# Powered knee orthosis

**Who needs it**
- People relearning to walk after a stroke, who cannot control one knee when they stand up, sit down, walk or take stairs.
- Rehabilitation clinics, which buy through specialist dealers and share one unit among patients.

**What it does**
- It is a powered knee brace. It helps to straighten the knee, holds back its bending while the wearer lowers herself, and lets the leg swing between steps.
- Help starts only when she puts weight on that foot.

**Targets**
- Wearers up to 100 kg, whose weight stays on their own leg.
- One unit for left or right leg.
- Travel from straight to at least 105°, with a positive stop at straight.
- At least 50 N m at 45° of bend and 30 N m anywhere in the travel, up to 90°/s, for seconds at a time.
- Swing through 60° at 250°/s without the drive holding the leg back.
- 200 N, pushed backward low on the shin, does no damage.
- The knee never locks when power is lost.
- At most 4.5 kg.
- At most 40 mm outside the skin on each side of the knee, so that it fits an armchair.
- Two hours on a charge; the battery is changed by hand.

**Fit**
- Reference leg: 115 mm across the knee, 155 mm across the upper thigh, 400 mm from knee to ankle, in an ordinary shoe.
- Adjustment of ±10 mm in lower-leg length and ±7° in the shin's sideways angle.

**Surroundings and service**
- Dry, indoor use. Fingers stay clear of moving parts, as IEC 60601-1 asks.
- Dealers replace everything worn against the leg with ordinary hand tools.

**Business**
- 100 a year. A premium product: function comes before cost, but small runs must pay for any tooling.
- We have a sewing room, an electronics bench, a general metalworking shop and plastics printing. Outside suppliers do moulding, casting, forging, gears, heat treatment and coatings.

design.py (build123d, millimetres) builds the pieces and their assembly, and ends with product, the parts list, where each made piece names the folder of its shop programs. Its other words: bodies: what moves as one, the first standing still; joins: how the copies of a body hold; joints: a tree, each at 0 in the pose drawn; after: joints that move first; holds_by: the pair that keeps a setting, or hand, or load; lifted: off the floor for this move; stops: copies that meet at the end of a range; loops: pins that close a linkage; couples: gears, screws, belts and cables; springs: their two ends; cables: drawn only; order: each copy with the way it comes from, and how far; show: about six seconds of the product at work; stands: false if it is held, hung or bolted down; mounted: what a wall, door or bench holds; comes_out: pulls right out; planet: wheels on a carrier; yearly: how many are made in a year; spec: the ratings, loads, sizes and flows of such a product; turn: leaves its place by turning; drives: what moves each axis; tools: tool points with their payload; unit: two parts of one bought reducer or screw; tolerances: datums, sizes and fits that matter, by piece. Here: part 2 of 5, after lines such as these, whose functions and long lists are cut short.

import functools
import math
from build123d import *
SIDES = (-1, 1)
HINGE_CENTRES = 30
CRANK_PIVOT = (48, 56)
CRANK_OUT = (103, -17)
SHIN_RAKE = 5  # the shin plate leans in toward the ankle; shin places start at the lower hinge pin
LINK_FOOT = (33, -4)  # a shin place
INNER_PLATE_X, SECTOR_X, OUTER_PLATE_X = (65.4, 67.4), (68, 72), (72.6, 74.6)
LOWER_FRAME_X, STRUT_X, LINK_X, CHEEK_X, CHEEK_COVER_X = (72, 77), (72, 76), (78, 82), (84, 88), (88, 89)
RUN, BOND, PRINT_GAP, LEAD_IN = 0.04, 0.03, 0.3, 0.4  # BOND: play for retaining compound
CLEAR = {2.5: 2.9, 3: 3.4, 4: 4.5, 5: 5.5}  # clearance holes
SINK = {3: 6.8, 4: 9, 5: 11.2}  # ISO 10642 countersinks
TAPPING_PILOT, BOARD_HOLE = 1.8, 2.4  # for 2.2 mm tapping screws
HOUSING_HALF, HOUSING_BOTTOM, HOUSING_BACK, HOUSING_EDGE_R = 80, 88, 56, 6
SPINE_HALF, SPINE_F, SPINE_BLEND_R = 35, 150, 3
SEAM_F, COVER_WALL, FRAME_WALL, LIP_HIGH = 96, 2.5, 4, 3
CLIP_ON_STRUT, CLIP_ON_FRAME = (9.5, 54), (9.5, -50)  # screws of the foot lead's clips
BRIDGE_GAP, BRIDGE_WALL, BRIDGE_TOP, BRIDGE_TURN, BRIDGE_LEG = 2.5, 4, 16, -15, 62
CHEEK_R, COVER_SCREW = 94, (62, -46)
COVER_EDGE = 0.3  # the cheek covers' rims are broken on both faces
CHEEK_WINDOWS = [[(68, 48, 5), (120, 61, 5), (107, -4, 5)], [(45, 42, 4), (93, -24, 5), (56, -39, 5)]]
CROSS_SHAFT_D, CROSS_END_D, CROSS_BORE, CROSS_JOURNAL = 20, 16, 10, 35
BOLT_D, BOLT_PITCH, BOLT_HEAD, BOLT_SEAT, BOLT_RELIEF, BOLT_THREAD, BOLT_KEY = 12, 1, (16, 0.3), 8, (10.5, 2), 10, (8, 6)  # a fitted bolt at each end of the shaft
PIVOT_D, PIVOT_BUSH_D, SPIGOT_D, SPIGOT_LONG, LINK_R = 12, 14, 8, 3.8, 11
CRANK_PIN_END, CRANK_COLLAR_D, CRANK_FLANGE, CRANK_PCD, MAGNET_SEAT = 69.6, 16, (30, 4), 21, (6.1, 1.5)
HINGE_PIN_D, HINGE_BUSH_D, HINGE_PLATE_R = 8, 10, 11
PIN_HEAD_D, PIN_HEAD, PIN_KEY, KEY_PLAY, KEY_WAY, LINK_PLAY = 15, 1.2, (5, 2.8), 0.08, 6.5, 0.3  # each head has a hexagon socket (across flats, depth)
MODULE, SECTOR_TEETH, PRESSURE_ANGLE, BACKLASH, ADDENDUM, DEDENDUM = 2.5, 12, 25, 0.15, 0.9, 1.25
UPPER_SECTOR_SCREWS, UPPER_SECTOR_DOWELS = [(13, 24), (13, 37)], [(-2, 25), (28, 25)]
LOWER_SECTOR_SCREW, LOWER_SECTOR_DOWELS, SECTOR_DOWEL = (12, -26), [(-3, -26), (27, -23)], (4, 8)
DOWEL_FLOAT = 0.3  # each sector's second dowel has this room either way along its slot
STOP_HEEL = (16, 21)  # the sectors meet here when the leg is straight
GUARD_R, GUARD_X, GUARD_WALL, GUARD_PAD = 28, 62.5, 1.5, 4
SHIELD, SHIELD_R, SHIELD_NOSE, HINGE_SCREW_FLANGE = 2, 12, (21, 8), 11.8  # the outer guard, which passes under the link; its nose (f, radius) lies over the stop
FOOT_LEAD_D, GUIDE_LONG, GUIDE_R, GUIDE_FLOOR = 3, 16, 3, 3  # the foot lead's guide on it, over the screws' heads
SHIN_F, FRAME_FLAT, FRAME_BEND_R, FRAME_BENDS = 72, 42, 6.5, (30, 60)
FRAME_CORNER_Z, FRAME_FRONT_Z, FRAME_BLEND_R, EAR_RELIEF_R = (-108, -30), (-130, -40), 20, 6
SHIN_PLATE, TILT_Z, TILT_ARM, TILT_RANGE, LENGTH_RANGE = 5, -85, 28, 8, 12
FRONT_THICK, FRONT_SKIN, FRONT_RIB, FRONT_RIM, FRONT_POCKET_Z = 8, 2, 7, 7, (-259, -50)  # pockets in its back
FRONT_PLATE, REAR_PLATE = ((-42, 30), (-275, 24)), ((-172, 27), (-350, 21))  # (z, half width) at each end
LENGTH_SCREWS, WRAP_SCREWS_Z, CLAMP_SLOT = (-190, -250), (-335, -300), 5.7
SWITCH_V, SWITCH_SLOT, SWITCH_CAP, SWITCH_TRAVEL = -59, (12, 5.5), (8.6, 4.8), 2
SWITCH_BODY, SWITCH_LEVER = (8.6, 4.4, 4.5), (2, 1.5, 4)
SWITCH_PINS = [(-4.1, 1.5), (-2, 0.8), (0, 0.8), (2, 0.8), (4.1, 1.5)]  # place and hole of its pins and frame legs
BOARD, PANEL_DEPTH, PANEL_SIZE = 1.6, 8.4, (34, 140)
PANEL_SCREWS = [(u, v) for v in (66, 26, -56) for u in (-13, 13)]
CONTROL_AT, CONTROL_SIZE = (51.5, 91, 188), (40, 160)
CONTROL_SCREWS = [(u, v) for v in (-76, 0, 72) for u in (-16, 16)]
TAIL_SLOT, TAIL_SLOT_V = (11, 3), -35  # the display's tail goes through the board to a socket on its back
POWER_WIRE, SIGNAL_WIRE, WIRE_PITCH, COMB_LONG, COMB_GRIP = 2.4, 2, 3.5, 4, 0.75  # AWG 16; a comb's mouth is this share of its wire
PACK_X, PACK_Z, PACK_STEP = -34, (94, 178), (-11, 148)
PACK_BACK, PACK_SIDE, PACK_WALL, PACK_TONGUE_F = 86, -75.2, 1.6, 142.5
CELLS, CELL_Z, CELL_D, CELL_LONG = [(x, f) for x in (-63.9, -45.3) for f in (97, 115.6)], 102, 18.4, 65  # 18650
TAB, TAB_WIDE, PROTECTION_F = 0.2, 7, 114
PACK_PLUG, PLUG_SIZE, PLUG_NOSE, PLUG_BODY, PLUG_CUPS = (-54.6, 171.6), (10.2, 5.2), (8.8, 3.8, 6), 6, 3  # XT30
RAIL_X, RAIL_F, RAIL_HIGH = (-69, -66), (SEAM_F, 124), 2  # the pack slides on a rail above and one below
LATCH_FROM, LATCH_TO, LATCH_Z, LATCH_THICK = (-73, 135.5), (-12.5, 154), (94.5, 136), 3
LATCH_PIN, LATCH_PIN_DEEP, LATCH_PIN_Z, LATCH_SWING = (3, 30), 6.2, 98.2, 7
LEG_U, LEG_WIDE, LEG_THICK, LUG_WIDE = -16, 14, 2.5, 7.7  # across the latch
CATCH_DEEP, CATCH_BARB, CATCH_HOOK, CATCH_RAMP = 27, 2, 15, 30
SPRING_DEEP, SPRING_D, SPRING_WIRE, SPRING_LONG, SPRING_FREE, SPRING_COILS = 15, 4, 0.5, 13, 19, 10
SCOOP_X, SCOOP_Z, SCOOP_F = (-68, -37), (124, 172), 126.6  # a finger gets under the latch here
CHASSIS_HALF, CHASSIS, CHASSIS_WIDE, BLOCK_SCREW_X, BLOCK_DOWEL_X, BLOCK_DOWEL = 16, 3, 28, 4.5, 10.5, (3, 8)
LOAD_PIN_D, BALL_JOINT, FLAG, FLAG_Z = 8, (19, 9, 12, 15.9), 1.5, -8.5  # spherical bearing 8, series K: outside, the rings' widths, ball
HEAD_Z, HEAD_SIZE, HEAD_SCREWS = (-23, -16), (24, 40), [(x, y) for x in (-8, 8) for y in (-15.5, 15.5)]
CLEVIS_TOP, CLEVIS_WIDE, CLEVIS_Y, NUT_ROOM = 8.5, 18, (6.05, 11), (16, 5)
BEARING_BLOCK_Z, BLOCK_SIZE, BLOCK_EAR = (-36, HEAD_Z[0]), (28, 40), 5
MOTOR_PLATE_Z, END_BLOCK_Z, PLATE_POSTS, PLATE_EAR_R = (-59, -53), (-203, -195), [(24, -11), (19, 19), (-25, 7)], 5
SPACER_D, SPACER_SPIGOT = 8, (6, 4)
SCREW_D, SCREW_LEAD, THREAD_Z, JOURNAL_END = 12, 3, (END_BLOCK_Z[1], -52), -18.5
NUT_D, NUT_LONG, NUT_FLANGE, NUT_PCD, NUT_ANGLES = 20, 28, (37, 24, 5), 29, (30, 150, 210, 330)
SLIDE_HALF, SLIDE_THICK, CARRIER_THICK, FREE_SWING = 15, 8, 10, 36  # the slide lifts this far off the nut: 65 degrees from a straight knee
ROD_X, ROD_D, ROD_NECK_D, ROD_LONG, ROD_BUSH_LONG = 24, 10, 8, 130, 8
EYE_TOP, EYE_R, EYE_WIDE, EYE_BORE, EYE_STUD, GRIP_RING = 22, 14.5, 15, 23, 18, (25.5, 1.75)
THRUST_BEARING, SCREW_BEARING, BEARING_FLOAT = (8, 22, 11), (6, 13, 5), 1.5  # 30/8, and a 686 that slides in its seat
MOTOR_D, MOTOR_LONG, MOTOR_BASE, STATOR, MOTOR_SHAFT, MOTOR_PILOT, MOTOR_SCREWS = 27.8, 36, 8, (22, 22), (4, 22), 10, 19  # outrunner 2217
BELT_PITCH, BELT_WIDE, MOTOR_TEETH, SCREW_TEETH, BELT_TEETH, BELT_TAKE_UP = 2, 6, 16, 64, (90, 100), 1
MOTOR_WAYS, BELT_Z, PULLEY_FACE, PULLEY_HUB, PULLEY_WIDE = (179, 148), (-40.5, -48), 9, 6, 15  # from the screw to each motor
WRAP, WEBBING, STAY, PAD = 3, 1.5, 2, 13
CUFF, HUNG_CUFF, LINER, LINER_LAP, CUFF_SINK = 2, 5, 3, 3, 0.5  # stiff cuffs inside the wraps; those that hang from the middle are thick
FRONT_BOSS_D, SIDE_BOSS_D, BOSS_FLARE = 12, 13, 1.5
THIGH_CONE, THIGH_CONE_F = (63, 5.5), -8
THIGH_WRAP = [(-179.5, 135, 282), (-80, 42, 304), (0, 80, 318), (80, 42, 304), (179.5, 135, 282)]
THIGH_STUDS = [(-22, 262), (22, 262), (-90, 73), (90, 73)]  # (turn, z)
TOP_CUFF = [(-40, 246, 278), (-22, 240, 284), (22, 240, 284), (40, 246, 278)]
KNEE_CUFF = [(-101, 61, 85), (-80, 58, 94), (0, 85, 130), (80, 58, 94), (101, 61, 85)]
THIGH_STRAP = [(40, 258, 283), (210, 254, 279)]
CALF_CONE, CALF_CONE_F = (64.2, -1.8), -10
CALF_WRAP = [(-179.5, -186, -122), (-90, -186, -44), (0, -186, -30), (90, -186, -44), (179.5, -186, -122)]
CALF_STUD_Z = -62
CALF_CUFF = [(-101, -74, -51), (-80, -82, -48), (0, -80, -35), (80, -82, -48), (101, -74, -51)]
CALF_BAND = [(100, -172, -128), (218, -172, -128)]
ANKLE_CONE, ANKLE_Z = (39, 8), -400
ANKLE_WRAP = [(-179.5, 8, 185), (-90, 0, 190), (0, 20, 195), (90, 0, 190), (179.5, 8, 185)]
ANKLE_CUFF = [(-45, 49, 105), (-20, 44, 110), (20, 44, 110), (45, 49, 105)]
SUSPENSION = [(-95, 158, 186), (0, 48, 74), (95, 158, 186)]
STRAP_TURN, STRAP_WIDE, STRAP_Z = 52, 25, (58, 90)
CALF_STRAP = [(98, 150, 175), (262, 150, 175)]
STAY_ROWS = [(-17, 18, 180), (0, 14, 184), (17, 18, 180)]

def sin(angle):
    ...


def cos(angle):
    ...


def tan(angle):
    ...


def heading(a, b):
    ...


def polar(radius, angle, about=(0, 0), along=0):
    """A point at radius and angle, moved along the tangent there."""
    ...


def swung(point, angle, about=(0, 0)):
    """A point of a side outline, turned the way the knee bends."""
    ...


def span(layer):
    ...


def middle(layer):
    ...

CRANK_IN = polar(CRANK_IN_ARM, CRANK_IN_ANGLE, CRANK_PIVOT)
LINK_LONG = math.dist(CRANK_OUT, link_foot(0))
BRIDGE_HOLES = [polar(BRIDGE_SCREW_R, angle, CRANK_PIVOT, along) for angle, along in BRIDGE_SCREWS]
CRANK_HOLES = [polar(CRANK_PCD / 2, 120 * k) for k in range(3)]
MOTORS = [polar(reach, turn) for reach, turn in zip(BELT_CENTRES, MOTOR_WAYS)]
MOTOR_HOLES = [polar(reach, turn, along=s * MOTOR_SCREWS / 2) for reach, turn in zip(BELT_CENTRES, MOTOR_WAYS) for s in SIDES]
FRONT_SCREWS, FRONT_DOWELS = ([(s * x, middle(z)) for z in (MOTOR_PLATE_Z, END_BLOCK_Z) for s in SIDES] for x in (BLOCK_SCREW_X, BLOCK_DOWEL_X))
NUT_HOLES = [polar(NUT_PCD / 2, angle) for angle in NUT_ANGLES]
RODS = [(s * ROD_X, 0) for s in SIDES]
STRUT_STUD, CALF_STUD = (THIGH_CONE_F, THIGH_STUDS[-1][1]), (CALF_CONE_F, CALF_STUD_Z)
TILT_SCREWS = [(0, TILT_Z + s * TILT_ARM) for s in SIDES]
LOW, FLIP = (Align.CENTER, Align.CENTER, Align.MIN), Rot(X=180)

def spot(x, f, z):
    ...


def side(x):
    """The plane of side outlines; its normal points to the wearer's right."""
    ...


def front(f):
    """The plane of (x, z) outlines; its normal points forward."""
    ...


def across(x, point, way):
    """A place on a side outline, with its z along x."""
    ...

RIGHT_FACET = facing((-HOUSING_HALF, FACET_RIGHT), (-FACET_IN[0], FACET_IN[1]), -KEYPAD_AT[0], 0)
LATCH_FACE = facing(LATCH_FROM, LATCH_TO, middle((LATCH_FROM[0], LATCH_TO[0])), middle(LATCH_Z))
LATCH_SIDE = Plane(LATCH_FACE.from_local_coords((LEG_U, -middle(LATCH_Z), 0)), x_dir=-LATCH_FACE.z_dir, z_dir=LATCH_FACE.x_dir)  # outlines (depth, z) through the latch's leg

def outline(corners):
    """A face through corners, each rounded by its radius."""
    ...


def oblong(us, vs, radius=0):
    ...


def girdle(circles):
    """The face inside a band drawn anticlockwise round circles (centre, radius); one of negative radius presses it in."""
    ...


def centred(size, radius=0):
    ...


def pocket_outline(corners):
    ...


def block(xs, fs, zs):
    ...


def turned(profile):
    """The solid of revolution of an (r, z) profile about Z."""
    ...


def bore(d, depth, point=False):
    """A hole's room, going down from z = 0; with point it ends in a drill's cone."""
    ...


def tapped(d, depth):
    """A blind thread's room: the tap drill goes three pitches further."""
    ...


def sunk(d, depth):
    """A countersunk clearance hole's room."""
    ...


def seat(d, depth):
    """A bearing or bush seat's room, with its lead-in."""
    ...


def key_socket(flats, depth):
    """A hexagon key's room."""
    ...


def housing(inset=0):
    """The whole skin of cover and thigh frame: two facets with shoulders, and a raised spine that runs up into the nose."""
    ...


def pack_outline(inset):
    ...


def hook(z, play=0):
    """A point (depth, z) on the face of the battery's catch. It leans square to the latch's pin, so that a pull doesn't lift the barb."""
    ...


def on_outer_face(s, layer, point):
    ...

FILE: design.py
def make_switch_cap():
    """Stands on z = 0 over the slide switch; the lever is bonded into it."""
    with BuildPart() as cap:
        with BuildSketch():
            RectangleRounded(*SWITCH_CAP, 1.8)
        extrude(amount=PANEL_DEPTH + 1.5 - SWITCH_BODY[2] - PRINT_GAP)
        fillet(cap.edges().group_by(Axis.Z)[-1], 0.8)
        Box(SWITCH_LEVER[0] + 0.2, SWITCH_LEVER[1] + 0.2, SWITCH_LEVER[2] - PRINT_GAP, align=LOW, mode=Mode.SUBTRACT)
    return cap.part


def bare_board(size, holes):
    with BuildPart() as board:
        with BuildSketch():
            RectangleRounded(*size, 2)
            with Locations(holes):
                Circle(BOARD_HOLE / 2, mode=Mode.SUBTRACT)
        extrude(amount=BOARD)
    return board.part


def make_control_board():
    return bare_board(CONTROL_SIZE, CONTROL_SCREWS)


def make_interface_board():
    with BuildPart() as board:
        add(bare_board(PANEL_SIZE, PANEL_SCREWS))
        add([Pos(u, SWITCH_V, BOARD) * bore(d, BOARD) for u, d in SWITCH_PINS], mode=Mode.SUBTRACT)
        with BuildSketch():
            with Locations((0, TAIL_SLOT_V)):
                SlotOverall(*TAIL_SLOT)
        extrude(amount=BOARD, mode=Mode.SUBTRACT)
    return board.part


# ---------------------------------------------------------------- battery

PACK_ROOM_X = (PACK_SIDE + PACK_WALL, PACK_X - PRINT_GAP - PACK_WALL)
PACK_ROOM_Z = (CELL_Z - TAB - 0.2, PACK_Z[1] - PRINT_GAP - PACK_WALL)
LATCH_SIZE = (math.dist(LATCH_FROM, LATCH_TO), span(LATCH_Z))


LATCH_AXIS = LATCH_SIDE.location * Pos(LATCH_PIN_DEEP, LATCH_PIN_Z)
LATCH_SPRING = Pos(LATCH_SIDE.from_local_coords((SPRING_DEEP, LATCH_Z[0] + LEG_THICK)))
KNUCKLE_R = LATCH_PIN_DEEP - LATCH_THICK


def rail_grooves():
    xs, fs, deep = (RAIL_X[0] - 0.2, RAIL_X[1] + 0.2), (0, RAIL_F[1] + PRINT_GAP), RAIL_HIGH + PRINT_GAP
    return [block(xs, fs, (PACK_Z[0], PACK_Z[0] + deep)), block(xs, fs, (PACK_Z[1] - deep, PACK_Z[1]))]


def make_battery_case():
    cell_front, floor = CELLS[1][1] + CELL_D / 2 + 0.2, LATCH_PIN_Z + KNUCKLE_R + PRINT_GAP
    with BuildPart() as case:
        add(housing())
        extrude(front(PACK_BACK + PACK_WALL) * pack_outline(PRINT_GAP), amount=100, mode=Mode.INTERSECT)
        add(block((PACK_X - PRINT_GAP, 0), (0, PACK_TONGUE_F), (0, 200)), mode=Mode.SUBTRACT)
        add(block((-100, PACK_SIDE), (0, SEAM_F + 0.1), (0, 200)), mode=Mode.SUBTRACT)
        extrude(RIGHT_FACET * oblong((0, SPINE_HALF), (PACK_STEP[1] - PRINT_GAP, PACK_Z[1])), amount=HOUSING_EDGE_R, mode=Mode.SUBTRACT)  # above the step the facet runs out to the seam
        with BuildPart(mode=Mode.SUBTRACT):  # room of the cells, with a stop above them and a wall under the rail's groove
            add(block(PACK_ROOM_X, (0, cell_front), PACK_ROOM_Z))
            add([block((x - 5.5, x + 5.5), (CELLS[0][1] + 6, 200), (CELL_Z + CELL_LONG + TAB + 0.2, CELL_Z + CELL_LONG + 2)) for x, _ in CELLS[::2]], mode=Mode.SUBTRACT)
            add(block((-100, RAIL_X[1] + 1.4), (0, 200), (PACK_Z[1] - RAIL_HIGH - 1.5, 200)), mode=Mode.SUBTRACT)
        add(rail_grooves(), mode=Mode.SUBTRACT)
        with BuildPart():  # seat under the latch, with a lug on each side of its leg
            extrude(LATCH_SIDE * oblong((LATCH_THICK, LATCH_PIN_DEEP + 4), (PACK_Z[0] + PRINT_GAP, SCOOP_Z[0])), amount=LEG_WIDE / 2 + PRINT_GAP + LUG_WIDE, both=True)
        with BuildSketch(LATCH_FACE.offset(-LATCH_THICK)):
            with Locations((0, -2)):
                RectangleRounded(LATCH_SIZE[0] + 4, LATCH_SIZE[1] + 4 + 2 * PRINT_GAP, 2)
        extrude(amount=10, mode=Mode.SUBTRACT)
        heel = LATCH_THICK + (LATCH_PIN_Z + 1 - PACK_Z[0]) * tan(LATCH_SWING + 2)
        extrude(LATCH_SIDE * outline([(0, LATCH_PIN_Z + 1), (0, PACK_Z[0]), (heel, PACK_Z[0]), (LATCH_THICK, LATCH_PIN_Z + 1)]), amount=LATCH_SIZE[0], both=True, mode=Mode.SUBTRACT)
        tip = swung(LEG_TIP, -LATCH_SWING, (LATCH_PIN_DEEP, LATCH_PIN_Z))  # the leg stops on its channel's roof
        channel = [(0, PACK_Z[0]), (CATCH_DEEP + 8, PACK_Z[0]), (CATCH_DEEP + 8, tip[1]), (LATCH_PIN_DEEP + KNUCKLE_R + 0.5, tip[1]), (LATCH_PIN_DEEP + KNUCKLE_R - 1, floor), (0, floor)]
        extrude(LATCH_SIDE * outline(channel), amount=LEG_WIDE / 2 + PRINT_GAP, both=True, mode=Mode.SUBTRACT)
        with Locations(LATCH_SPRING * Pos(Z=LEG_THICK + 2)):  # the spring's tower, between the front cells
            Cylinder(SPRING_D / 2 + 1.3, SPRING_LONG - LEG_THICK, align=LOW)
        add(LATCH_SPRING * Pos(Z=SPRING_LONG) * bore(SPRING_D + 0.5, SPRING_LONG), mode=Mode.SUBTRACT)
        add(LATCH_AXIS * Pos(Z=LATCH_PIN[1] / 2) * bore(LATCH_PIN[0] + 0.1, LATCH_PIN[1]), mode=Mode.SUBTRACT)
        extrude(LATCH_SIDE.offset(-LATCH_PIN[1] / 2) * oblong((0, LATCH_PIN_DEEP + 2), (LATCH_PIN_Z - 2, LATCH_PIN_Z + 2)), amount=-30, mode=Mode.SUBTRACT)  # the pin's way in
        extrude(front(SCOOP_F) * oblong(SCOOP_X, SCOOP_Z, 4), amount=30, mode=Mode.SUBTRACT)
    return case.part


def make_battery_lid():
    """The socket's nose lies sunk in a well, which the frame's plug enters."""
    well = (PLUG_SIZE[0] + 2 * PRINT_GAP, PLUG_SIZE[1] + 2 * PRINT_GAP)
    with BuildPart() as lid:
        extrude(oblong((PACK_SIDE, PACK_X - PRINT_GAP), (PACK_Z[0] + PRINT_GAP, PACK_Z[1] - PRINT_GAP), 2), amount=PACK_WALL)
        extrude(oblong((RAIL_X[1] + 1.6, PACK_ROOM_X[1] - 0.2), (PACK_ROOM_Z[1] - 8.6, PACK_ROOM_Z[1] - 0.2)), amount=PACK_WALL + 3)  # spigot
        extrude(Pos(*PACK_PLUG) * centred((well[0] + 2.4, well[1] + 2.4)), amount=PLUG_NOSE[2] + PLUG_BODY)
        extrude(Pos(*PACK_PLUG) * centred((PLUG_SIZE[0] + 0.1, PLUG_SIZE[1] + 0.1)), amount=PLUG_NOSE[2] + PLUG_BODY, mode=Mode.SUBTRACT)
        extrude(Pos(*PACK_PLUG) * centred(well), amount=PLUG_NOSE[2], mode=Mode.SUBTRACT)
        extrude(Pos(*PACK_PLUG) * centred((well[0] + 1.6, well[1] + 1.6)), amount=0.8, taper=45, mode=Mode.SUBTRACT)
        for z, way in zip(PACK_Z, (1, -1)):  # mouths of the rails' grooves
            extrude(oblong((RAIL_X[0] - 0.8, RAIL_X[1] + 0.8), sorted((z, z + way * (RAIL_HIGH + PRINT_GAP)))), amount=PACK_WALL, mode=Mode.SUBTRACT)
    return lid.part


LEG_TIP = (CATCH_DEEP + 5.5, LATCH_Z[0] + LEG_THICK)


def make_battery_latch():
    """A pull plate on a pin. A spring keeps its barb behind the cover's catch; a finger under the top edge lifts the barb and then draws the pack."""
    low, point = LATCH_Z[0], PACK_Z[0] - CATCH_BARB
    with BuildPart() as latch:
        with BuildSketch(LATCH_FACE):
            RectangleRounded(*LATCH_SIZE, 3)
        extrude(amount=-LATCH_THICK)
        fillet(latch.faces().sort_by(Axis(LATCH_FACE.origin, LATCH_FACE.z_dir))[-1].edges(), 1.5)
        with BuildSketch(LATCH_SIDE):  # knuckle, leg and barb
            toe = hook(point, 0.3)[0] + 0.8
            add(outline([(2, low), hook(low, 0.3), hook(point, 0.3), (toe, point), (LEG_TIP[0], point + (LEG_TIP[0] - toe) * tan(CATCH_RAMP)), LEG_TIP, (2, LEG_TIP[1])]))
            add(outline([(2, low), (LATCH_PIN_DEEP + KNUCKLE_R, low), (LATCH_PIN_DEEP + KNUCKLE_R, LATCH_PIN_Z + KNUCKLE_R, KNUCKLE_R), (2, LATCH_PIN_Z + KNUCKLE_R)]))
            with Locations((LATCH_PIN_DEEP, LATCH_PIN_Z)):
                Circle((LATCH_PIN[0] + PRINT_GAP) / 2, mode=Mode.SUBTRACT)
        extrude(amount=LEG_WIDE / 2, both=True)
        with Locations(LATCH_SPRING):
            Cylinder(SPRING_D / 2 - SPRING_WIRE - 0.3, 2, align=LOW)
    return latch.part


def make_latch_spring():
    return ring(SPRING_D - 2 * SPRING_WIRE, SPRING_D, SPRING_LONG)


# ---------------------------------------------------------------- crank, links and hinges


def cheek_outline():
    rim = lambda angle, along=0, radius=CHEEK_R: polar(radius, angle, CRANK_PIVOT, along)
    half = (BRIDGE_TOP - BRIDGE_TURN) / 2
    edge = outline([(*rim(BRIDGE_TOP, 8), 6), (*rim(BRIDGE_TURN + half, 0, CHEEK_R / cos(half)), CHEEK_R), (*rim(BRIDGE_TURN, -BRIDGE_LEG - 4), 6), (52, -60, 9), (30, 70, 14), (100, 88, 30)])
    return Face(edge.outer_wire(), [outline(window).outer_wire() for window in CHEEK_WINDOWS])


CHEEK_SEATS = [(CRANK_PIVOT, SPIGOT_D), (CRANK_OUT, SPIGOT_D)]
BOLT_SINK = BOLT_HEAD[0] + 2 * BOLT_HEAD[1]
FLANGE_SCREWS = [(CRANK_PIVOT[0] + f, CRANK_PIVOT[1] + z) for f, z in CRANK_HOLES]
CHEEK_SINKS = [(at, 3) for at in BRIDGE_HOLES] + [(at, 4) for at in FLANGE_SCREWS]


def make_cheek(s):
    """One side of the bell crank."""
    with BuildPart() as cheek:
        extrude(cheek_outline(), amount=span(CHEEK_X))
        add([on_outer_face(-s, CHEEK_X, at) * seat(d, span(CHEEK_X)) for at, d in CHEEK_SEATS], mode=Mode.SUBTRACT)
        bolt_hole = [(0, 0), (BOLT_SINK / 2, 0), (BOLT_D / 2, (BOLT_D - BOLT_SINK) / 2), (BOLT_D / 2, -span(CHEEK_X)), (0, -span(CHEEK_X))]
        add(on_outer_face(s, CHEEK_X, CRANK_IN) * turned(bolt_hole), mode=Mode.SUBTRACT)
        add(on_outer_face(s, CHEEK_X, COVER_SCREW) * bore(5, span(CHEEK_X)), mode=Mode.SUBTRACT)
        add([on_outer_face(s, CHEEK_X, at) * sunk(d, span(CHEEK_X)) for at, d in CHEEK_SINKS], mode=Mode.SUBTRACT)
    return cheek.part


def make_right_cheek():
    return make_cheek(-1)


def make_left_cheek():
    return make_cheek(1)


def cheek_cover_outline():
    rim = lambda angle, along=0, radius=CHEEK_R: polar(radius, angle, CRANK_PIVOT, along)
    half = (40 - BRIDGE_TURN) / 2
    with BuildSketch() as plate:
        add(outline([(*rim(BRIDGE_TURN, -BRIDGE_LEG - 4), 6), (*rim(BRIDGE_TURN + half, 0, CHEEK_R / cos(half)), CHEEK_R), (*rim(40, 36), 45), (32, 134, 26), (14, 45, 60), (50, -61, 9)]))
        with Locations(CRANK_PIVOT, CRANK_OUT, COVER_SCREW):
            Circle(CLEAR[5] / 2, mode=Mode.SUBTRACT)
    return plate.face()


def make_cheek_cover():
    with BuildPart() as plate:
        extrude(cheek_cover_outline(), amount=span(CHEEK_COVER_X))
        chamfer([edge for face in plate.faces().filter_by(Plane.XY) for edge in face.outer_wire().edges()], COVER_EDGE)
    return plate.part


def bar_outline(long, radius):
    with BuildSketch() as bar:
        with Locations((long / 2, 0)):
            SlotCenterToCenter(long, 2 * radius)
    return bar.face()


def make_link():
    with BuildPart() as link:
        extrude(bar_outline(LINK_LONG, LINK_R), amount=span(LINK_X))
        add([Pos(x, 0, span(LINK_X)) * seat(PIVOT_BUSH_D, span(LINK_X)) for x in (0, LINK_LONG)], mode=Mode.SUBTRACT)
    return link.part


def make_hinge_plate():
    with BuildPart() as plate:
        extrude(bar_outline(HINGE_CENTRES, HINGE_PLATE_R), amount=span(INNER_PLATE_X))
        with Locations((0, 0), (HINGE_CENTRES, 0)):
            Hole(HINGE_PIN_D / 2)
    return plate.part


def make_hinge_guard():
    """Keeps skin and cloth out of the teeth and the stop; it stands on the inner hinge plate, over the pins' heads."""
    high = INNER_PLATE_X[0] - GUARD_X
    with BuildPart() as guard:
        extrude(bar_outline(HINGE_CENTRES, GUARD_R), amount=GUARD_WALL)
        extrude(bar_outline(HINGE_CENTRES, HINGE_PLATE_R), amount=high)
        add([Pos(x, 0, high) * bore(PIN_HEAD_D + 2 * PRINT_GAP, PIN_HEAD + 0.2) for x in (0, HINGE_CENTRES)], mode=Mode.SUBTRACT)
        with Locations((0, 0), (HINGE_CENTRES, 0)):  # a key reaches each pin
            Hole(KEY_WAY / 2)
    return guard.part


def hinge_pad_outline():
    with BuildSketch() as pad:
        add(bar_outline(HINGE_CENTRES, GUARD_R))
        with Locations((0, 0), (HINGE_CENTRES, 0)):
            Circle(KEY_WAY / 2, mode=Mode.SUBTRACT)
    return pad.face()


def make_hinge_pad():
    with BuildPart() as pad:
        extrude(hinge_pad_outline(), amount=GUARD_PAD)
    return pad.part


GUIDE_Z = GUIDE_FLOOR + FOOT_LEAD_D / 2 + 0.1


def make_outer_guard():
    """Lies on the outer hinge plate, round its screws, with y forward. Its nose keeps fingers from the stop and from the teeth that run in;
    two jaws hold the foot lead on the line between the pins, where its length hardly changes."""
    centre, pins = HINGE_CENTRES / 2, [(0, 0), (HINGE_CENTRES, 0)]
    jaw = GUIDE_R + COMB_GRIP * FOOT_LEAD_D / 2
    with BuildPart() as guard:
        extrude(girdle([*((pin, SHIELD_R) for pin in pins), ((centre, SHIELD_NOSE[0]), SHIELD_NOSE[1])]), amount=SHIELD, dir=(0, 0, 1))
        chamfer(guard.edges().group_by(Axis.Z)[-1], SHIELD / 2)
        with BuildSketch():
            with Locations((centre, 0)):
                Rectangle(GUIDE_LONG - 2 * GUIDE_R, 2 * jaw)
        extrude(amount=GUIDE_Z - 1)
        with BuildSketch():
            with Locations([(centre, s * jaw) for s in SIDES]):
                SlotOverall(GUIDE_LONG, 2 * GUIDE_R)
        extrude(amount=GUIDE_Z + FOOT_LEAD_D / 2 + 0.5)
        with Locations((centre, 0, GUIDE_Z)):
            Cylinder(FOOT_LEAD_D / 2 + 0.1, GUIDE_LONG, rotation=(0, 90, 0), mode=Mode.SUBTRACT)
        with Locations(pins):
            Hole(HINGE_SCREW_FLANGE / 2 + PRINT_GAP)
    return guard.part


SECTOR_R, TOOTH_ANGLE = MODULE * SECTOR_TEETH / 2, 360 / SECTOR_TEETH
SECTOR_TIP_R = SECTOR_R + ADDENDUM * MODULE
UPPER_GAPS = [k * TOOTH_ANGLE - 180 for k in range(5)]
LOWER_GAPS = [180 - (k + 0.5) * TOOTH_ANGLE for k in range(4)]


def gap_edges():
    """One tooth gap about the x axis, from tip to tip: involute flanks, and a full round root."""
    base, root = SECTOR_R * cos(PRESSURE_ANGLE), SECTOR_R - DEDENDUM * MODULE
    involute = lambda r: math.sqrt((r / base) ** 2 - 1) - math.acos(base / r)
    half = lambda r: math.degrees((math.pi * MODULE + BACKLASH) / (4 * SECTOR_R) - involute(SECTOR_R) + involute(r))
    foot = root * cos(half(base)) / (1 - sin(half(base)))
    flank = lambda s, radii: Edge.make_three_point_arc(*(polar(r, s * half(r)) for r in radii))
    tips = [[SECTOR_TIP_R + 1, SECTOR_R + MODULE / 2, SECTOR_R], [SECTOR_R, (SECTOR_R + 2 * base) / 3, base]]
    ends = [polar(foot, s * half(base)) for s in (1, -1)]
    return [*(flank(1, radii) for radii in tips), Edge.make_line(polar(base, half(base)), ends[0]), Edge.make_three_point_arc(ends[0], (root, 0), ends[1]),
            Edge.make_line(ends[1], polar(base, -half(base))), *(flank(-1, radii[::-1]) for radii in tips[::-1])]


def tooth_gap():
    edges = gap_edges()
    return Face(Wire([*edges, Edge.make_line(edges[-1] @ 1, edges[0] @ 0)]))


def sector_blank(way, tail):
    """A disc for the teeth, a heel that stops the knee at straight, and a tail for the frame; way is 1 for the lower sector."""
    with BuildSketch() as blank:
        Circle(SECTOR_TIP_R)
        heel = way * HINGE_CENTRES / 2
        add(outline([(0, 0), (STOP_HEEL[0], heel, 1), (STOP_HEEL[1], heel, 2), *tail, (-11, -way * 8)]))
    return blank.face()


def upper_sector_blank():
    return sector_blank(-1, [(35, 27, 6), (13, 46, 7), (-8, 28, 6)])


def lower_sector_blank():
    return sector_blank(1, [(43, -6, 7), (28, -32, 6), (-11, -32, 6)])

LOWER_SECTOR_THREAD, LOWER_SECTOR_LINK, *LOWER_SECTOR_PINS = [swung(at, SHIN_RAKE) for at in (LOWER_SECTOR_SCREW, LINK_FOOT, *LOWER_SECTOR_DOWELS)]


def dowel_slot(dowels):
    """The first dowel places a sector and the second clocks it, in a slot that points at the first."""
    return Pos(*dowels[1]) * Rot(Z=heading(*dowels)) * Pos(-DOWEL_FLOAT) * bar_outline(2 * DOWEL_FLOAT, (SECTOR_DOWEL[0] + RUN) / 2)


def make_sector(blank, gaps, holes, dowels):
    thick = span(SECTOR_X)
    with BuildPart() as sector:
        extrude(blank, amount=thick)
        for angle in gaps:
            extrude(Rot(Z=angle) * tooth_gap(), amount=thick, dir=(0, 0, 1), mode=Mode.SUBTRACT)
        add(Pos(Z=thick) * seat(HINGE_BUSH_D, thick), mode=Mode.SUBTRACT)
        add([Pos(*at, thick) * bore(d, thick) for at, d in [*holes, (dowels[0], SECTOR_DOWEL[0])]], mode=Mode.SUBTRACT)
        extrude(dowel_slot(dowels), amount=thick, mode=Mode.SUBTRACT)
    return sector.part


def make_upper_sector():
    return make_sector(upper_sector_blank(), UPPER_GAPS, [(at, 4) for at in UPPER_SECTOR_SCREWS], UPPER_SECTOR_DOWELS)


def make_lower_sector():
    return make_sector(lower_sector_blank(), LOWER_GAPS, [(LOWER_SECTOR_THREAD, 4), (LOWER_SECTOR_LINK, CLEAR[5])], LOWER_SECTOR_PINS)


# Pins as steps (diameter, length) from under the head; each is tapped M5 right through, and a key in its head holds it while its screw is tightened.
HINGE_PIN = [(HINGE_PIN_D - RUN, OUTER_PLATE_X[1] - INNER_PLATE_X[0])]
LINK_PIN = [(PIVOT_D - RUN, span(LINK_X) + 1 + LINK_PLAY), (SPIGOT_D - RUN / 2, SPIGOT_LONG)]


def pin_profile(steps):
    """(r, z) from the head's rim to the tip's chamfer."""
    profile, z = [(PIN_HEAD_D / 2, -PIN_HEAD), (PIN_HEAD_D / 2, 0)], 0
    for d, long in steps:
        profile += [(d / 2, z), (d / 2, z + long)]
        z += long
    return profile[:-1] + [(steps[-1][0] / 2, z - 0.3), (steps[-1][0] / 2 - 0.3, z)]


def make_pin(steps):
    profile = pin_profile(steps)
    with BuildPart() as pin:
        add(turned([(0, -PIN_HEAD), *profile, (0, profile[-1][1])]))
        Hole(5 / 2)
        add(Pos(Z=-PIN_HEAD) * FLIP * key_socket(*PIN_KEY), mode=Mode.SUBTRACT)
    return pin.part


def make_hinge_pin():
    return make_pin(HINGE_PIN)


def make_link_pin():
    return make_pin(LINK_PIN)


CRANK_PIN_THREAD = 10.5


def crank_pin_profile():
    """(r, z) from the journal's end to the spigot's, with z = 0 on the cheek."""
    end, shoulder = CRANK_PIN_END - CHEEK_X[0], STRUT_X[1] + 1.1 - CHEEK_X[0]
    r, collar, flange, spigot = (PIVOT_D - RUN) / 2, CRANK_COLLAR_D / 2, CRANK_FLANGE[0] / 2, (SPIGOT_D - RUN / 2) / 2
    return [(r - 0.8, end), (r, end + 0.8), (r, shoulder), (collar, shoulder), (collar, -CRANK_FLANGE[1]), (flange, -CRANK_FLANGE[1]), (flange, 0), (spigot, 0), (spigot, SPIGOT_LONG - 0.3), (spigot - 0.3, SPIGOT_LONG)]


def make_crank_pin():
    """Its flange is screwed to the cheek and takes the overhung load. Aluminium, so that the angle sensor's magnet keeps its field."""
    profile = crank_pin_profile()
    with BuildPart() as pin:
        add(turned([(0, profile[0][1]), *profile, (0, SPIGOT_LONG)]))
        add(Pos(Z=SPIGOT_LONG) * tapped(5, CRANK_PIN_THREAD), mode=Mode.SUBTRACT)
        add(Pos(Z=profile[0][1]) * FLIP * bore(*MAGNET_SEAT), mode=Mode.SUBTRACT)
        add([Pos(*at) * bore(4, CRANK_FLANGE[1]) for at in CRANK_HOLES], mode=Mode.SUBTRACT)
    return pin.part


def cross_shaft_profile():
    """(r, z) of one half, from the middle out: the journal for both rod eyes, then a taper that follows the bending moment."""
    r, end_r, end = (CROSS_SHAFT_D - RUN) / 2, CROSS_END_D / 2, CHEEK_X[0]
    return [(r, 0), (r, CROSS_JOURNAL), (end_r, end - BOLT_SEAT), (end_r, end - 0.2), (end_r - 0.2, end)]


BOLT_SHANK = span(CHEEK_X) + BOLT_SEAT
BOLT_LONG = BOLT_SHANK + BOLT_RELIEF[1] + BOLT_THREAD
SHAFT_TAPPED = BOLT_LONG - span(CHEEK_X) + 2 * BOLT_PITCH
SHAFT_DRILLED = SHAFT_TAPPED + 3 * BOLT_PITCH


def make_cross_shaft():
    """Each end is bored for a bolt's shank and tapped behind that; the bolt draws the end face tight on the cheek."""
    end, r, core = CHEEK_X[0], BOLT_D / 2, (BOLT_D - BOLT_PITCH) / 2
    inside = [(r + 0.3, 0), (r, 0.3), (r, SHAFT_TAPPED), (core, SHAFT_TAPPED), (core, SHAFT_DRILLED), (CROSS_BORE / 2, SHAFT_DRILLED + (core - CROSS_BORE / 2) / tan(59))]
    half = cross_shaft_profile()[1:] + [(radius, end - depth) for radius, depth in inside]
    with BuildPart() as shaft:
        add(turned(half + [(radius, -z) for radius, z in half[::-1]]))
    return shaft.part


def shaft_bolt_profile():
    """(r, z) from the tip to the head's rim, without the thread's relief."""
    r, (head, land) = (BOLT_D - RUN / 2) / 2, BOLT_HEAD
    return [(r - 0.8, -BOLT_LONG), (r, 0.8 - BOLT_LONG), (r, r - head / 2 - land), (head / 2, -land), (head / 2, 0)]


def make_shaft_bolt():
    """A hollow countersunk bolt, flush under the cheek cover. Its shank fits cheek and shaft and takes the shear;
    its 10 kN, from 22 N m, keep the joint shut up to 32 N m, three times the crank's moment at full force."""
    with BuildPart() as bolt:
        add(turned([(0, -BOLT_LONG), *shaft_bolt_profile(), (0, 0)]))
        add(Pos(Z=-BOLT_SHANK - BOLT_RELIEF[1]) * ring(BOLT_RELIEF[0], BOLT_D + 1, BOLT_RELIEF[1]), mode=Mode.SUBTRACT)
        Hole(BOLT_KEY[0] / 2)
        add(key_socket(*BOLT_KEY), mode=Mode.SUBTRACT)
    return bolt.part


# ---------------------------------------------------------------- lower frame and shin plates

FRAME_THICK = span(LOWER_FRAME_X)
FRAME_REACH = FRAME_BEND_R + FRAME_THICK
FRAME_SETBACKS = [FRAME_REACH * tan(angle / 2) for angle in FRAME_BENDS]
FRAME_FRONT_HALF = FRAME_FLAT - FRAME_SETBACKS[0]
FRAME_FACET = (LOWER_FRAME_X[1] - FRAME_FLAT) / cos(FRAME_BENDS[0]) - sum(FRAME_SETBACKS)
FRAME_SIDE_F = SHIN_F - (LOWER_FRAME_X[1] - FRAME_FLAT) * tan(FRAME_BENDS[0]) - FRAME_SETBACKS[1]
TILT_SHIFT = TILT_ARM * sin(TILT_RANGE)
FRAME_SEATS = [(LINK_FOOT, SPIGOT_D), *((at, SECTOR_DOWEL[0]) for at in LOWER_SECTOR_DOWELS)]


def frame_front_outline():
    with BuildSketch() as panel:
        add(oblong((-FRAME_FRONT_HALF, FRAME_FRONT_HALF), FRAME_FRONT_Z))
        with Locations(TILT_SCREWS):
            SlotCenterToCenter(2 * TILT_SHIFT, CLAMP_SLOT, mode=Mode.SUBTRACT)
    return panel.face()


def frame_facet_outline():
    """Its upper edge runs into both bends level, and its lower edge into the side's, so that they leave no notch."""
    (low, high), (side_low, side_high), near, far = FRAME_FRONT_Z, FRAME_CORNER_Z, 3, FRAME_FACET - 9
    return outline([(0, low), (far, side_low, FRAME_BLEND_R), (FRAME_FACET, side_low), (FRAME_FACET, side_high), (far + near, side_high, FRAME_BLEND_R), (near + 2, high, FRAME_BLEND_R), (0, high)])


def frame_side_outline():
    """The link's ear rises from the bend out of a round relief."""
    (f, z), (low, high) = LINK_FOOT, FRAME_CORNER_Z
    ear = [(FRAME_SIDE_F, high), (FRAME_SIDE_F - EAR_RELIEF_R - 1, high, EAR_RELIEF_R), (f + 10, z + 10, 8), (f - 11, z + 10, 9)]
    return outline([(FRAME_SIDE_F, low), *ear, (f - 14, -16, 5), (-20, -17, 8), (-20, -68, 14), (24, low, 20)])


def frame_half():
    """Facet, side and their two bends, on the wearer's left."""
    bend = lambda zs, angle: Solid.revolve(Plane.XZ * oblong((FRAME_BEND_R, FRAME_REACH), zs), angle, Axis.Z)
    first, second = FRAME_BENDS
    axis = spot(FRAME_FRONT_HALF, SHIN_F - FRAME_REACH, 0)
    with BuildPart() as half:
        add(Pos(axis) * Rot(Z=-90) * bend(FRAME_FRONT_Z, first))
        out = spot(sin(first), cos(first), 0)
        extrude(Plane(axis + out * FRAME_REACH, x_dir=(cos(first), sin(first), 0), z_dir=out) * frame_facet_outline(), amount=-FRAME_THICK)
        add(Pos(spot(LOWER_FRAME_X[1] - FRAME_REACH, FRAME_SIDE_F, 0)) * Rot(Z=-second) * bend(FRAME_CORNER_Z, second))
        extrude(side(LOWER_FRAME_X[1]) * frame_side_outline(), amount=FRAME_THICK)
        add(across(LOWER_FRAME_X[1], LOWER_SECTOR_SCREW, 1) * sunk(4, FRAME_THICK), mode=Mode.SUBTRACT)
        add([across(LOWER_FRAME_X[1], at, 1) * seat(d, FRAME_THICK) for at, d in FRAME_SEATS], mode=Mode.SUBTRACT)
        add(across(LOWER_FRAME_X[1], CALF_STUD, 1) * bore(5, FRAME_THICK), mode=Mode.SUBTRACT)
    return half.part


def make_lower_frame():
    half = frame_half()
    with BuildPart() as frame:
        extrude(front(SHIN_F) * frame_front_outline(), amount=-FRAME_THICK)
        add([half, half.mirror(Plane.YZ)])
        add(across(LOWER_FRAME_X[1], CLIP_ON_FRAME, 1) * bore(4, FRAME_THICK), mode=Mode.SUBTRACT)
    return frame.part


def shin_outline(ends):
    (top, wide), (end, narrow) = ends
    return outline([(-wide, top, 10), (wide, top, 10), (narrow, end, narrow - 4), (-narrow, end, narrow - 4)])


def front_shin_outline():
    with BuildSketch() as plate:
        add(shin_outline(FRONT_PLATE))
        with Locations([(0, z) for z in LENGTH_SCREWS]):
            SlotCenterToCenter(2 * LENGTH_RANGE, CLAMP_SLOT, rotation=90, mode=Mode.SUBTRACT)
    return plate.face()


def front_shin_pockets():
    (top, wide), (end, narrow) = FRONT_PLATE
    rim = lambda z: wide + (narrow - wide) * (z - top) / (end - top) - FRONT_RIM
    low, high = FRONT_POCKET_Z
    return [[(s * FRONT_RIB, low), (s * rim(low), low), (s * rim(high), high), (s * FRONT_RIB, high)] for s in SIDES]


def make_front_shin_plate():
    with BuildPart() as plate:
        extrude(front_shin_outline(), amount=FRONT_THICK)
        for corners in front_shin_pockets():
            extrude(pocket_outline(corners), amount=FRONT_THICK - FRONT_SKIN, mode=Mode.SUBTRACT)
        add([Pos(*hole, FRONT_THICK) * sunk(5, FRONT_THICK) for hole in TILT_SCREWS], mode=Mode.SUBTRACT)
    return plate.part


def make_rear_shin_plate():
    with BuildPart() as plate:
        extrude(shin_outline(REAR_PLATE), amount=SHIN_PLATE)
        with Locations([(0, z) for z in LENGTH_SCREWS + WRAP_SCREWS_Z]):
            Hole(5 / 2)
    return plate.part


def nut_plate_outline():
    return oblong((-10, 10), (TILT_Z - TILT_ARM - 10, TILT_Z + TILT_ARM + 10), 8)


def make_nut_plate():
    with BuildPart() as plate:
        extrude(nut_plate_outline(), amount=SHIN_PLATE)
        with Locations(TILT_SCREWS):
            Hole(5 / 2)
    return plate.part


# ---------------------------------------------------------------- actuator

EDGE_THREAD, EDGE_SEAT, ROD_THREAD, FLAT_DEEP = 6, 7, 11, 0.5


def edge_places(x, z):
    """Where the chassis plate's screws or dowels enter the front of a block."""
    return [Plane((s * x, -CHASSIS_HALF, z), x_dir=(1, 0, 0), z_dir=(0, -1, 0)).location for s in SIDES]


def edge_holes(thick):
    return [place * tapped(3, EDGE_THREAD) for place in edge_places(BLOCK_SCREW_X, thick / 2)] + [place * bore(BLOCK_DOWEL[0], EDGE_SEAT, point=True) for place in edge_places(BLOCK_DOWEL_X, thick / 2)]


def chassis_outline():
    half = CHASSIS_WIDE / 2
    with BuildSketch() as plate:
        add(oblong((-half, half), (END_BLOCK_Z[0], MOTOR_PLATE_Z[1] + 0.5), 2))
        add(oblong((7 - half, half - 7), (END_BLOCK_Z[1] + 8, MOTOR_PLATE_Z[0] - 8), 6), mode=Mode.SUBTRACT)
    return plate.face()


def make_front_chassis():
    """Holds the end block under the motor plate, dowelled to both; the screw's pull doesn't pass through it."""
    with BuildPart() as plate:
        extrude(chassis_outline(), amount=CHASSIS)
        with Locations(FRONT_SCREWS):
            Hole(CLEAR[3] / 2)
        with Locations(FRONT_DOWELS):
            Hole(BLOCK_DOWEL[0] / 2)
    return plate.part


HEAD_HIGH, CLEVIS_SIZE = CLEVIS_TOP - HEAD_Z[0], (CLEVIS_WIDE, 2 * CLEVIS_Y[1])
CLEVIS_FACE = Pos(Z=-HEAD_Z[0]) * front(CLEVIS_Y[1]).location


def make_head_block():
    """A clevis round the beam's crown; its foot keeps the thrust bearing in its seat."""
    with BuildPart() as head:
        extrude(centred(HEAD_SIZE, 3), amount=span(HEAD_Z))
        extrude(centred(CLEVIS_SIZE, 2), amount=HEAD_HIGH)
        extrude(Pos(Z=span(HEAD_Z)) * centred((HEAD_SIZE[0], 2 * CLEVIS_Y[0])), amount=HEAD_HIGH, mode=Mode.SUBTRACT)
        chamfer(head.edges().group_by(Axis.Z)[-1].filter_by(Axis.X).sort_by(Axis.Y)[1:3], LEAD_IN)
        with Locations(HEAD_SCREWS):
            Hole(CLEAR[4] / 2)
        add(FLIP * seat(*NUT_ROOM), mode=Mode.SUBTRACT)
        add(CLEVIS_FACE * seat(LOAD_PIN_D, CLEVIS_SIZE[1]), mode=Mode.SUBTRACT)
        add(CLEVIS_FACE * Pos(0, FLAG_Z) * bore(3, span(CLEVIS_Y)), mode=Mode.SUBTRACT)
    return head.part


# Seats as (place, diameter, depth, diameter of the hole below)
END_BLOCK_SEATS = [((0, 0), SCREW_BEARING[1] + RUN / 2, SCREW_BEARING[2] + BEARING_FLOAT, 10.5)]
BEARING_BLOCK_SEATS = [((0, 0), *THRUST_BEARING[1:], 18)]
CARRIER_SEATS = [(at, ROD_NECK_D + 2, ROD_BUSH_LONG, ROD_NECK_D + 0.5) for at in RODS]


def seated(seats, thick):
    return [Pos(*at, thick) * room for at, d, depth, below in seats for room in (seat(d, depth), bore(below, thick))]


def bearing_block_outline():
    near, far, outer = ((at, PLATE_EAR_R) for at in PLATE_POSTS)
    corners = [((x * (BLOCK_SIZE[0] / 2 - 5), y * (BLOCK_SIZE[1] / 2 - 5)), 5) for x, y in ((-1, 1), (-1, -1), (1, -1))]
    return girdle([near, ((29, 5), -10), far, corners[0], outer, *corners[1:]])


def make_bearing_block():
    """The screw hangs from the thrust bearing in it; three ears carry the motor plate round the pulley."""
    thick = span(BEARING_BLOCK_Z)
    with BuildPart() as plate:
        extrude(bearing_block_outline(), amount=BLOCK_EAR)
        extrude(centred(BLOCK_SIZE, 5), amount=thick)
        add(seated(BEARING_BLOCK_SEATS, thick), mode=Mode.SUBTRACT)
        with Locations(HEAD_SCREWS):
            Hole(4 / 2)
        add([Pos(*at) * FLIP * seat(SPACER_SPIGOT[0], thick) for at in PLATE_POSTS], mode=Mode.SUBTRACT)
    return plate.part


SPACER_LONG = BEARING_BLOCK_Z[0] - MOTOR_PLATE_Z[1]


def spacer_profile():
    """(r, z) of one half, from the middle out."""
    r, shoulder = (SPACER_SPIGOT[0] - RUN) / 2, SPACER_LONG / 2
    end = shoulder + SPACER_SPIGOT[1]
    return [(SPACER_D / 2, shoulder), (r, shoulder), (r, end - 0.3), (r - 0.3, end)]


def make_plate_spacer():
    """Its spigots stand in reamed holes, and so centre the motor plate under the thrust bearing."""
    half = spacer_profile() + [(4 / 2, spacer_profile()[-1][1])]
    with BuildPart() as spacer:
        add(turned(half + [(r, -z) for r, z in half[::-1]]))
    return spacer.part


PLATE_HOLES = [((0, 0), SCREW_D + 2), ((17, 3), 14), ((-23, -6), 10), ((-11, 14), 10)]  # the screw's way, and three to lighten the plate


def motor_plate_outline():
    near, far, _ = ((at, PLATE_EAR_R) for at in PLATE_POSTS)
    motors = [(at, MOTOR_SCREWS / 2 + 3.5) for at in MOTORS[::-1]]
    return girdle([near, far, ((-24, 34), -11), *motors, ((-CHASSIS_WIDE / 2, PLATE_EAR_R - CHASSIS_HALF), PLATE_EAR_R)])


def motor_slots():
    """For each motor's pilot, then for its screws: the motor slides to take the belt on, and to tension it."""
    slot = lambda at, turn, wide: Pos(*at) * Rot(Z=turn) * Pos(-BELT_TAKE_UP) * bar_outline(2 * BELT_TAKE_UP, wide / 2)
    return [(at, slot(at, turn, MOTOR_PILOT + 0.2)) for at, turn in zip(MOTORS, MOTOR_WAYS)], [(at, slot(at, MOTOR_WAYS[k // 2], CLEAR[2.5])) for k, at in enumerate(MOTOR_HOLES)]


def make_motor_plate():
    thick = span(MOTOR_PLATE_Z)
    with BuildPart() as plate:
        extrude(motor_plate_outline(), amount=thick)
        extrude([slot for slots in motor_slots() for _, slot in slots], amount=thick, mode=Mode.SUBTRACT)
        add([Pos(*at, thick) * bore(d, thick) for at, d in PLATE_HOLES], mode=Mode.SUBTRACT)
        add([Pos(*at, thick) * seat(SPACER_SPIGOT[0], thick) for at in PLATE_POSTS], mode=Mode.SUBTRACT)
        add(edge_holes(thick), mode=Mode.SUBTRACT)
    return plate.part


def end_block_outline():
    x, y = ROD_X + ROD_D / 2 + 4, ROD_D / 2 + 4
    return outline([(x, y, 8), (-x, y, 8), (-x, -7, 6), (-16, -CHASSIS_HALF, 4), (16, -CHASSIS_HALF, 4), (x, -7, 6)])


def make_end_block():
    thick = span(END_BLOCK_Z)
    with BuildPart() as plate:
        extrude(end_block_outline(), amount=thick)
        add(seated(END_BLOCK_SEATS, thick), mode=Mode.SUBTRACT)
        add([Pos(*rod, thick) * seat(ROD_D + 2, thick) for rod in RODS], mode=Mode.SUBTRACT)
        add(edge_holes(thick), mode=Mode.SUBTRACT)
    return plate.part


def slide_outline():
    return girdle([(RODS[1], 7), ((0, 0), SLIDE_HALF), (RODS[0], 7), ((0, 0), SLIDE_HALF)])


def make_slide():
    """It only rests on the nut's carrier, and lifts off it when the nut runs ahead to free the knee."""
    with BuildPart() as slide:
        extrude(slide_outline(), amount=SLIDE_THICK)
        Hole(NUT_D / 2 + 0.5)
        with Locations(RODS):
            Hole(CLEAR[5] / 2)
    return slide.part


def make_nut_carrier():
    """Rides on the rods' necks, which keep the nut from turning: up against the slide it straightens the knee, down against their shoulders it bends it.
    Its bushes go in from the slide's side, so that the shoulders bear on metal."""
    with BuildPart() as carrier:
        extrude(slide_outline(), amount=CARRIER_THICK)
        add([FLIP * seat(NUT_D, CARRIER_THICK), *seated(CARRIER_SEATS, CARRIER_THICK)], mode=Mode.SUBTRACT)
        with Locations(NUT_HOLES):
            Hole(4 / 2)
    return carrier.part


ROD_SHOULDER = ROD_LONG - CARRIER_THICK - FREE_SWING


def rod_profile():
    """(r, z) from the eye's end up."""
    r, neck = (ROD_D - RUN) / 2, (ROD_NECK_D - RUN) / 2
    return [(r - LEAD_IN, 0), (r, LEAD_IN), (r, ROD_SHOULDER), (neck, ROD_SHOULDER), (neck, ROD_LONG - LEAD_IN), (neck - LEAD_IN, ROD_LONG)]


def make_rod():
    with BuildPart() as rod:
        add(turned([(0, 0), *rod_profile(), (0, ROD_LONG)]))
        add([end * tapped(5, ROD_THREAD) for end in (Pos(Z=ROD_LONG), FLIP)], mode=Mode.SUBTRACT)
    return rod.part


EYE_THREAD = Plane((0, EYE_TOP, EYE_WIDE / 2), z_dir=(0, 1, 0)).location


def rod_eye_outline():
    return girdle([((0, 0), EYE_R), *(((s * (ROD_D / 2 - 0.5), EYE_TOP - 2), 2) for s in (1, -1))])


def make_rod_eye():
    """Joins a rod to the cross shaft, in line with its pull."""
    with BuildPart() as eye:
        extrude(rod_eye_outline(), amount=EYE_WIDE)
        add(Pos(Z=EYE_WIDE) * seat(EYE_BORE, EYE_WIDE), mode=Mode.SUBTRACT)
        add(EYE_THREAD * bore(5, EYE_TOP), mode=Mode.SUBTRACT)
    return eye.part


# ---------------------------------------------------------------- textiles


def on_cone(cone, turn, z, lift=0):
    radius = cone[0] + z * tan(cone[1]) + lift * cos(cone[1])
    return Vector(radius * sin(turn), -radius * cos(turn), z - lift * sin(cone[1]))


def cone_place(cone, turn, z, lift=0):
    """A place on a cone, with its z pointing away from the leg."""
    return Plane(on_cone(cone, turn, z, lift), x_dir=(cos(turn), sin(turn), 0), z_dir=on_cone(cone, turn, z, 1) - on_cone(cone, turn, z)).location


def limb(cone, low, high):
    return turned([(0, low), (cone[0] + low * tan(cone[1]), low), (cone[0] + high * tan(cone[1]), high), (0, high)])


def edges_at(rows, turn):
    """A wrap's lower and upper edge, eased from row to row."""
    a, b = next((a, b) for a, b in zip(rows, rows[1:]) if turn <= b[0] + 1e-6)
    share = (1 - cos(180 * (turn - a[0]) / (b[0] - a[0]))) / 2
    return [u + (v - u) * share for u, v in zip(a[1:], b[1:])]


def make_band(cone, rows, lift, thick, holes=()):
    """Flat stock laid round a cone."""
    first, last = rows[0][0], rows[-1][0]
    count = max(math.ceil((last - first) / 6), 16)
    sections = []
    for turn in (first + (last - first) * k / count for k in range(count + 1)):
        low, high = edges_at(rows, turn)
        sections.append(Wire.make_polygon([on_cone(cone, turn, z, h) for z, h in ((low, lift), (low, lift + thick), (high, lift + thick), (high, lift))]))
    with BuildPart() as band:
        add(Solid.make_loft(sections))
        for turn, z, d in holes:
            with Locations(cone_place(cone, turn, z, lift + thick / 2)):
                Cylinder(d / 2, thick + 3, mode=Mode.SUBTRACT)
    return band.part


ANKLE_CONE_AT = Pos(0, WEBBING + SHIN_PLATE - SHIN_F + ANKLE_CONE[0] * cos(ANKLE_CONE[1]), ANKLE_Z) * Rot(X=-ANKLE_CONE[1])  # its front lies along the shin plate
ANKLE_HOLES = [(0, (z - ANKLE_Z - ANKLE_CONE[0] * sin(ANKLE_CONE[1])) * cos(ANKLE_CONE[1])) for z in WRAP_SCREWS_Z]


def side_boss(cone, turn, z, frame_x):
    """A cuff's boss along x, up to the frame's side: its place under the screw's head, its diameter and its length."""
    s, x = turn // 90, on_cone(cone, 90, z, -WRAP - CUFF).X + CUFF_SINK
    return across(s * x, (0, z), s), SIDE_BOSS_D, frame_x - x


def front_boss(cone, turn, z, frame_lift):
    return cone_place(cone, turn, z, CUFF_SINK - WRAP - HUNG_CUFF), FRONT_BOSS_D, frame_lift + WRAP + HUNG_CUFF - CUFF_SINK


def lapped(rows):
    """A liner reaches over its cuff's edges."""
    return [(turn + math.copysign(LINER_LAP, turn) * (k in (0, len(rows) - 1)), low - LINER_LAP, high + LINER_LAP) for k, (turn, low, high) in enumerate(rows)]


CALF_STUDS = [(s * 90, CALF_STUD_Z) for s in SIDES]
CUFFS = {
    "top": (THIGH_CONE, TOP_CUFF, HUNG_CUFF, [front_boss(THIGH_CONE, *at, 0) for at in THIGH_STUDS[:2]]),
    "knee": (THIGH_CONE, KNEE_CUFF, CUFF, [side_boss(THIGH_CONE, *at, STRUT_X[0]) for at in THIGH_STUDS[2:]]),
    "calf": (CALF_CONE, CALF_CUFF, CUFF, [side_boss(CALF_CONE, *at, LOWER_FRAME_X[0]) for at in CALF_STUDS]),
    "ankle": (ANKLE_CONE, ANKLE_CUFF, HUNG_CUFF, [front_boss(ANKLE_CONE, *at, WEBBING) for at in ANKLE_HOLES]),
}
FRONT_HOLE, SIDE_HOLE = (d + 2 * BOSS_FLARE for d in (FRONT_BOSS_D, SIDE_BOSS_D))
BANDS = {
    **{f"{name} liner": (cone, lapped(rows), -WRAP - thick - LINER, LINER, []) for name, (cone, rows, thick, _) in CUFFS.items()},
    "thigh wrap": (THIGH_CONE, THIGH_WRAP, -WRAP, WRAP, [(*at, FRONT_HOLE if k < 2 else SIDE_HOLE) for k, at in enumerate(THIGH_STUDS)]),
    "thigh strap": (THIGH_CONE, THIGH_STRAP, 0, WEBBING, []),
    "upper shin wrap": (CALF_CONE, CALF_WRAP, -WRAP, WRAP, [(*at, SIDE_HOLE) for at in CALF_STUDS]),
    "calf band": (CALF_CONE, CALF_BAND, 0, WEBBING, []),
    "lower leg wrap": (ANKLE_CONE, ANKLE_WRAP, -WRAP, WRAP, [(*at, FRONT_HOLE) for at in ANKLE_HOLES]),
    "suspension strap": (ANKLE_CONE, SUSPENSION, 0, WEBBING, [(*ANKLE_HOLES[0], FRONT_BOSS_D + 1)]),
    "calf strap": (ANKLE_CONE, CALF_STRAP, 0, WEBBING, []),
    "lower ankle strap": (ANKLE_CONE, [(turn, STRAP_Z[0], STRAP_Z[0] + STRAP_WIDE) for turn in (STRAP_TURN - 8, 368 - STRAP_TURN)], 0, WEBBING, []),
    "upper ankle strap": (ANKLE_CONE, [(turn, STRAP_Z[1], STRAP_Z[1] + STRAP_WIDE) for turn in (STRAP_TURN + 8, 352 - STRAP_TURN)], 0, WEBBING, []),
    "stay": (ANKLE_CONE, STAY_ROWS, -WRAP - STAY, STAY, []),
}


def make_cuff(cone, rows, thick, bosses):
    """A stiff shell inside a wrap. Its bosses reach through the cloth and are screwed to the frame, so the cloth bears on its whole face and not on a hole."""
    with BuildPart() as cuff:
        add(make_band(cone, rows, -WRAP - thick, thick))
        for place, d, long in bosses:
            face, foot = thick - CUFF_SINK, thick - 1.5  # the root flares into the shell
            add(place * turned([(0, foot), (d / 2 + BOSS_FLARE + 0.5, foot), (d / 2, face + BOSS_FLARE - 0.5, 1), (d / 2, long), (0, long)]))
            add([place * FLIP * sunk(5, long), place * bore(SINK[5], CUFF)], mode=Mode.SUBTRACT)
    return cuff.part


def make_top_cuff():
    return make_cuff(*CUFFS["top"])


def make_knee_cuff():
    return make_cuff(*CUFFS["knee"])


def make_calf_cuff():
    return make_cuff(*CUFFS["calf"])


def make_ankle_cuff():
    return make_cuff(*CUFFS["ankle"])


def make_top_liner():
    return make_band(*BANDS["top liner"])


def make_knee_liner():
    return make_band(*BANDS["knee liner"])


def make_calf_liner():
    return make_band(*BANDS["calf liner"])


def make_ankle_liner():
    return make_band(*BANDS["ankle liner"])


def make_thigh_wrap():
    return make_band(*BANDS["thigh wrap"])


def make_thigh_strap():
    return make_band(*BANDS["thigh strap"])


def make_upper_shin_wrap():
    return make_band(*BANDS["upper shin wrap"])


def make_calf_band():
    return make_band(*BANDS["calf band"])


def make_lower_leg_wrap():
    return make_band(*BANDS["lower leg wrap"])


def make_suspension_strap():
    return make_band(*BANDS["suspension strap"])


def make_calf_strap():
    return make_band(*BANDS["calf strap"])


def make_lower_ankle_strap():
    return make_band(*BANDS["lower ankle strap"])


def make_upper_ankle_strap():
    return make_band(*BANDS["upper ankle strap"])


def make_stay():
    return make_band(*BANDS["stay"])


def pad_turn(rows):
    """A pad is drawn facing forward, and turned by this to its place."""
    return middle(rows[1][1:])


def cushion(cone, rows):
    """A pad's quilted dome, carried on into the limb."""
    sections = []
    for arc in range(10, 180, 16):
        k = -cos(arc)
        z, start, end = (b + k * (c - a) / 2 + k * k * (a + c - 2 * b) / 2 for a, b, c in zip(*rows))
        centre, half, full = (start + end) / 2 - pad_turn(rows), (end - start) / 2 * sin(arc) ** 0.4, PAD * sin(arc) ** 0.7
        crown = [(-half, -2), *((-half * cos(t), full * sin(t) ** 0.5) for t in range(18, 180, 18)), (half, -2)]
        points = [on_cone(cone, centre + turn, z) - Vector(0, lift / cos(centre + turn), 0) for turn, lift in crown]
        core = on_cone(cone, centre, z) * 0.5 + Vector(0, 0, z / 2)
        sections.append(Wire([Edge.make_spline(points, parameters=list(range(len(points)))), Edge.make_line(points[-1], core), Edge.make_line(core, points[0])]))
    return Solid.make_loft(sections)
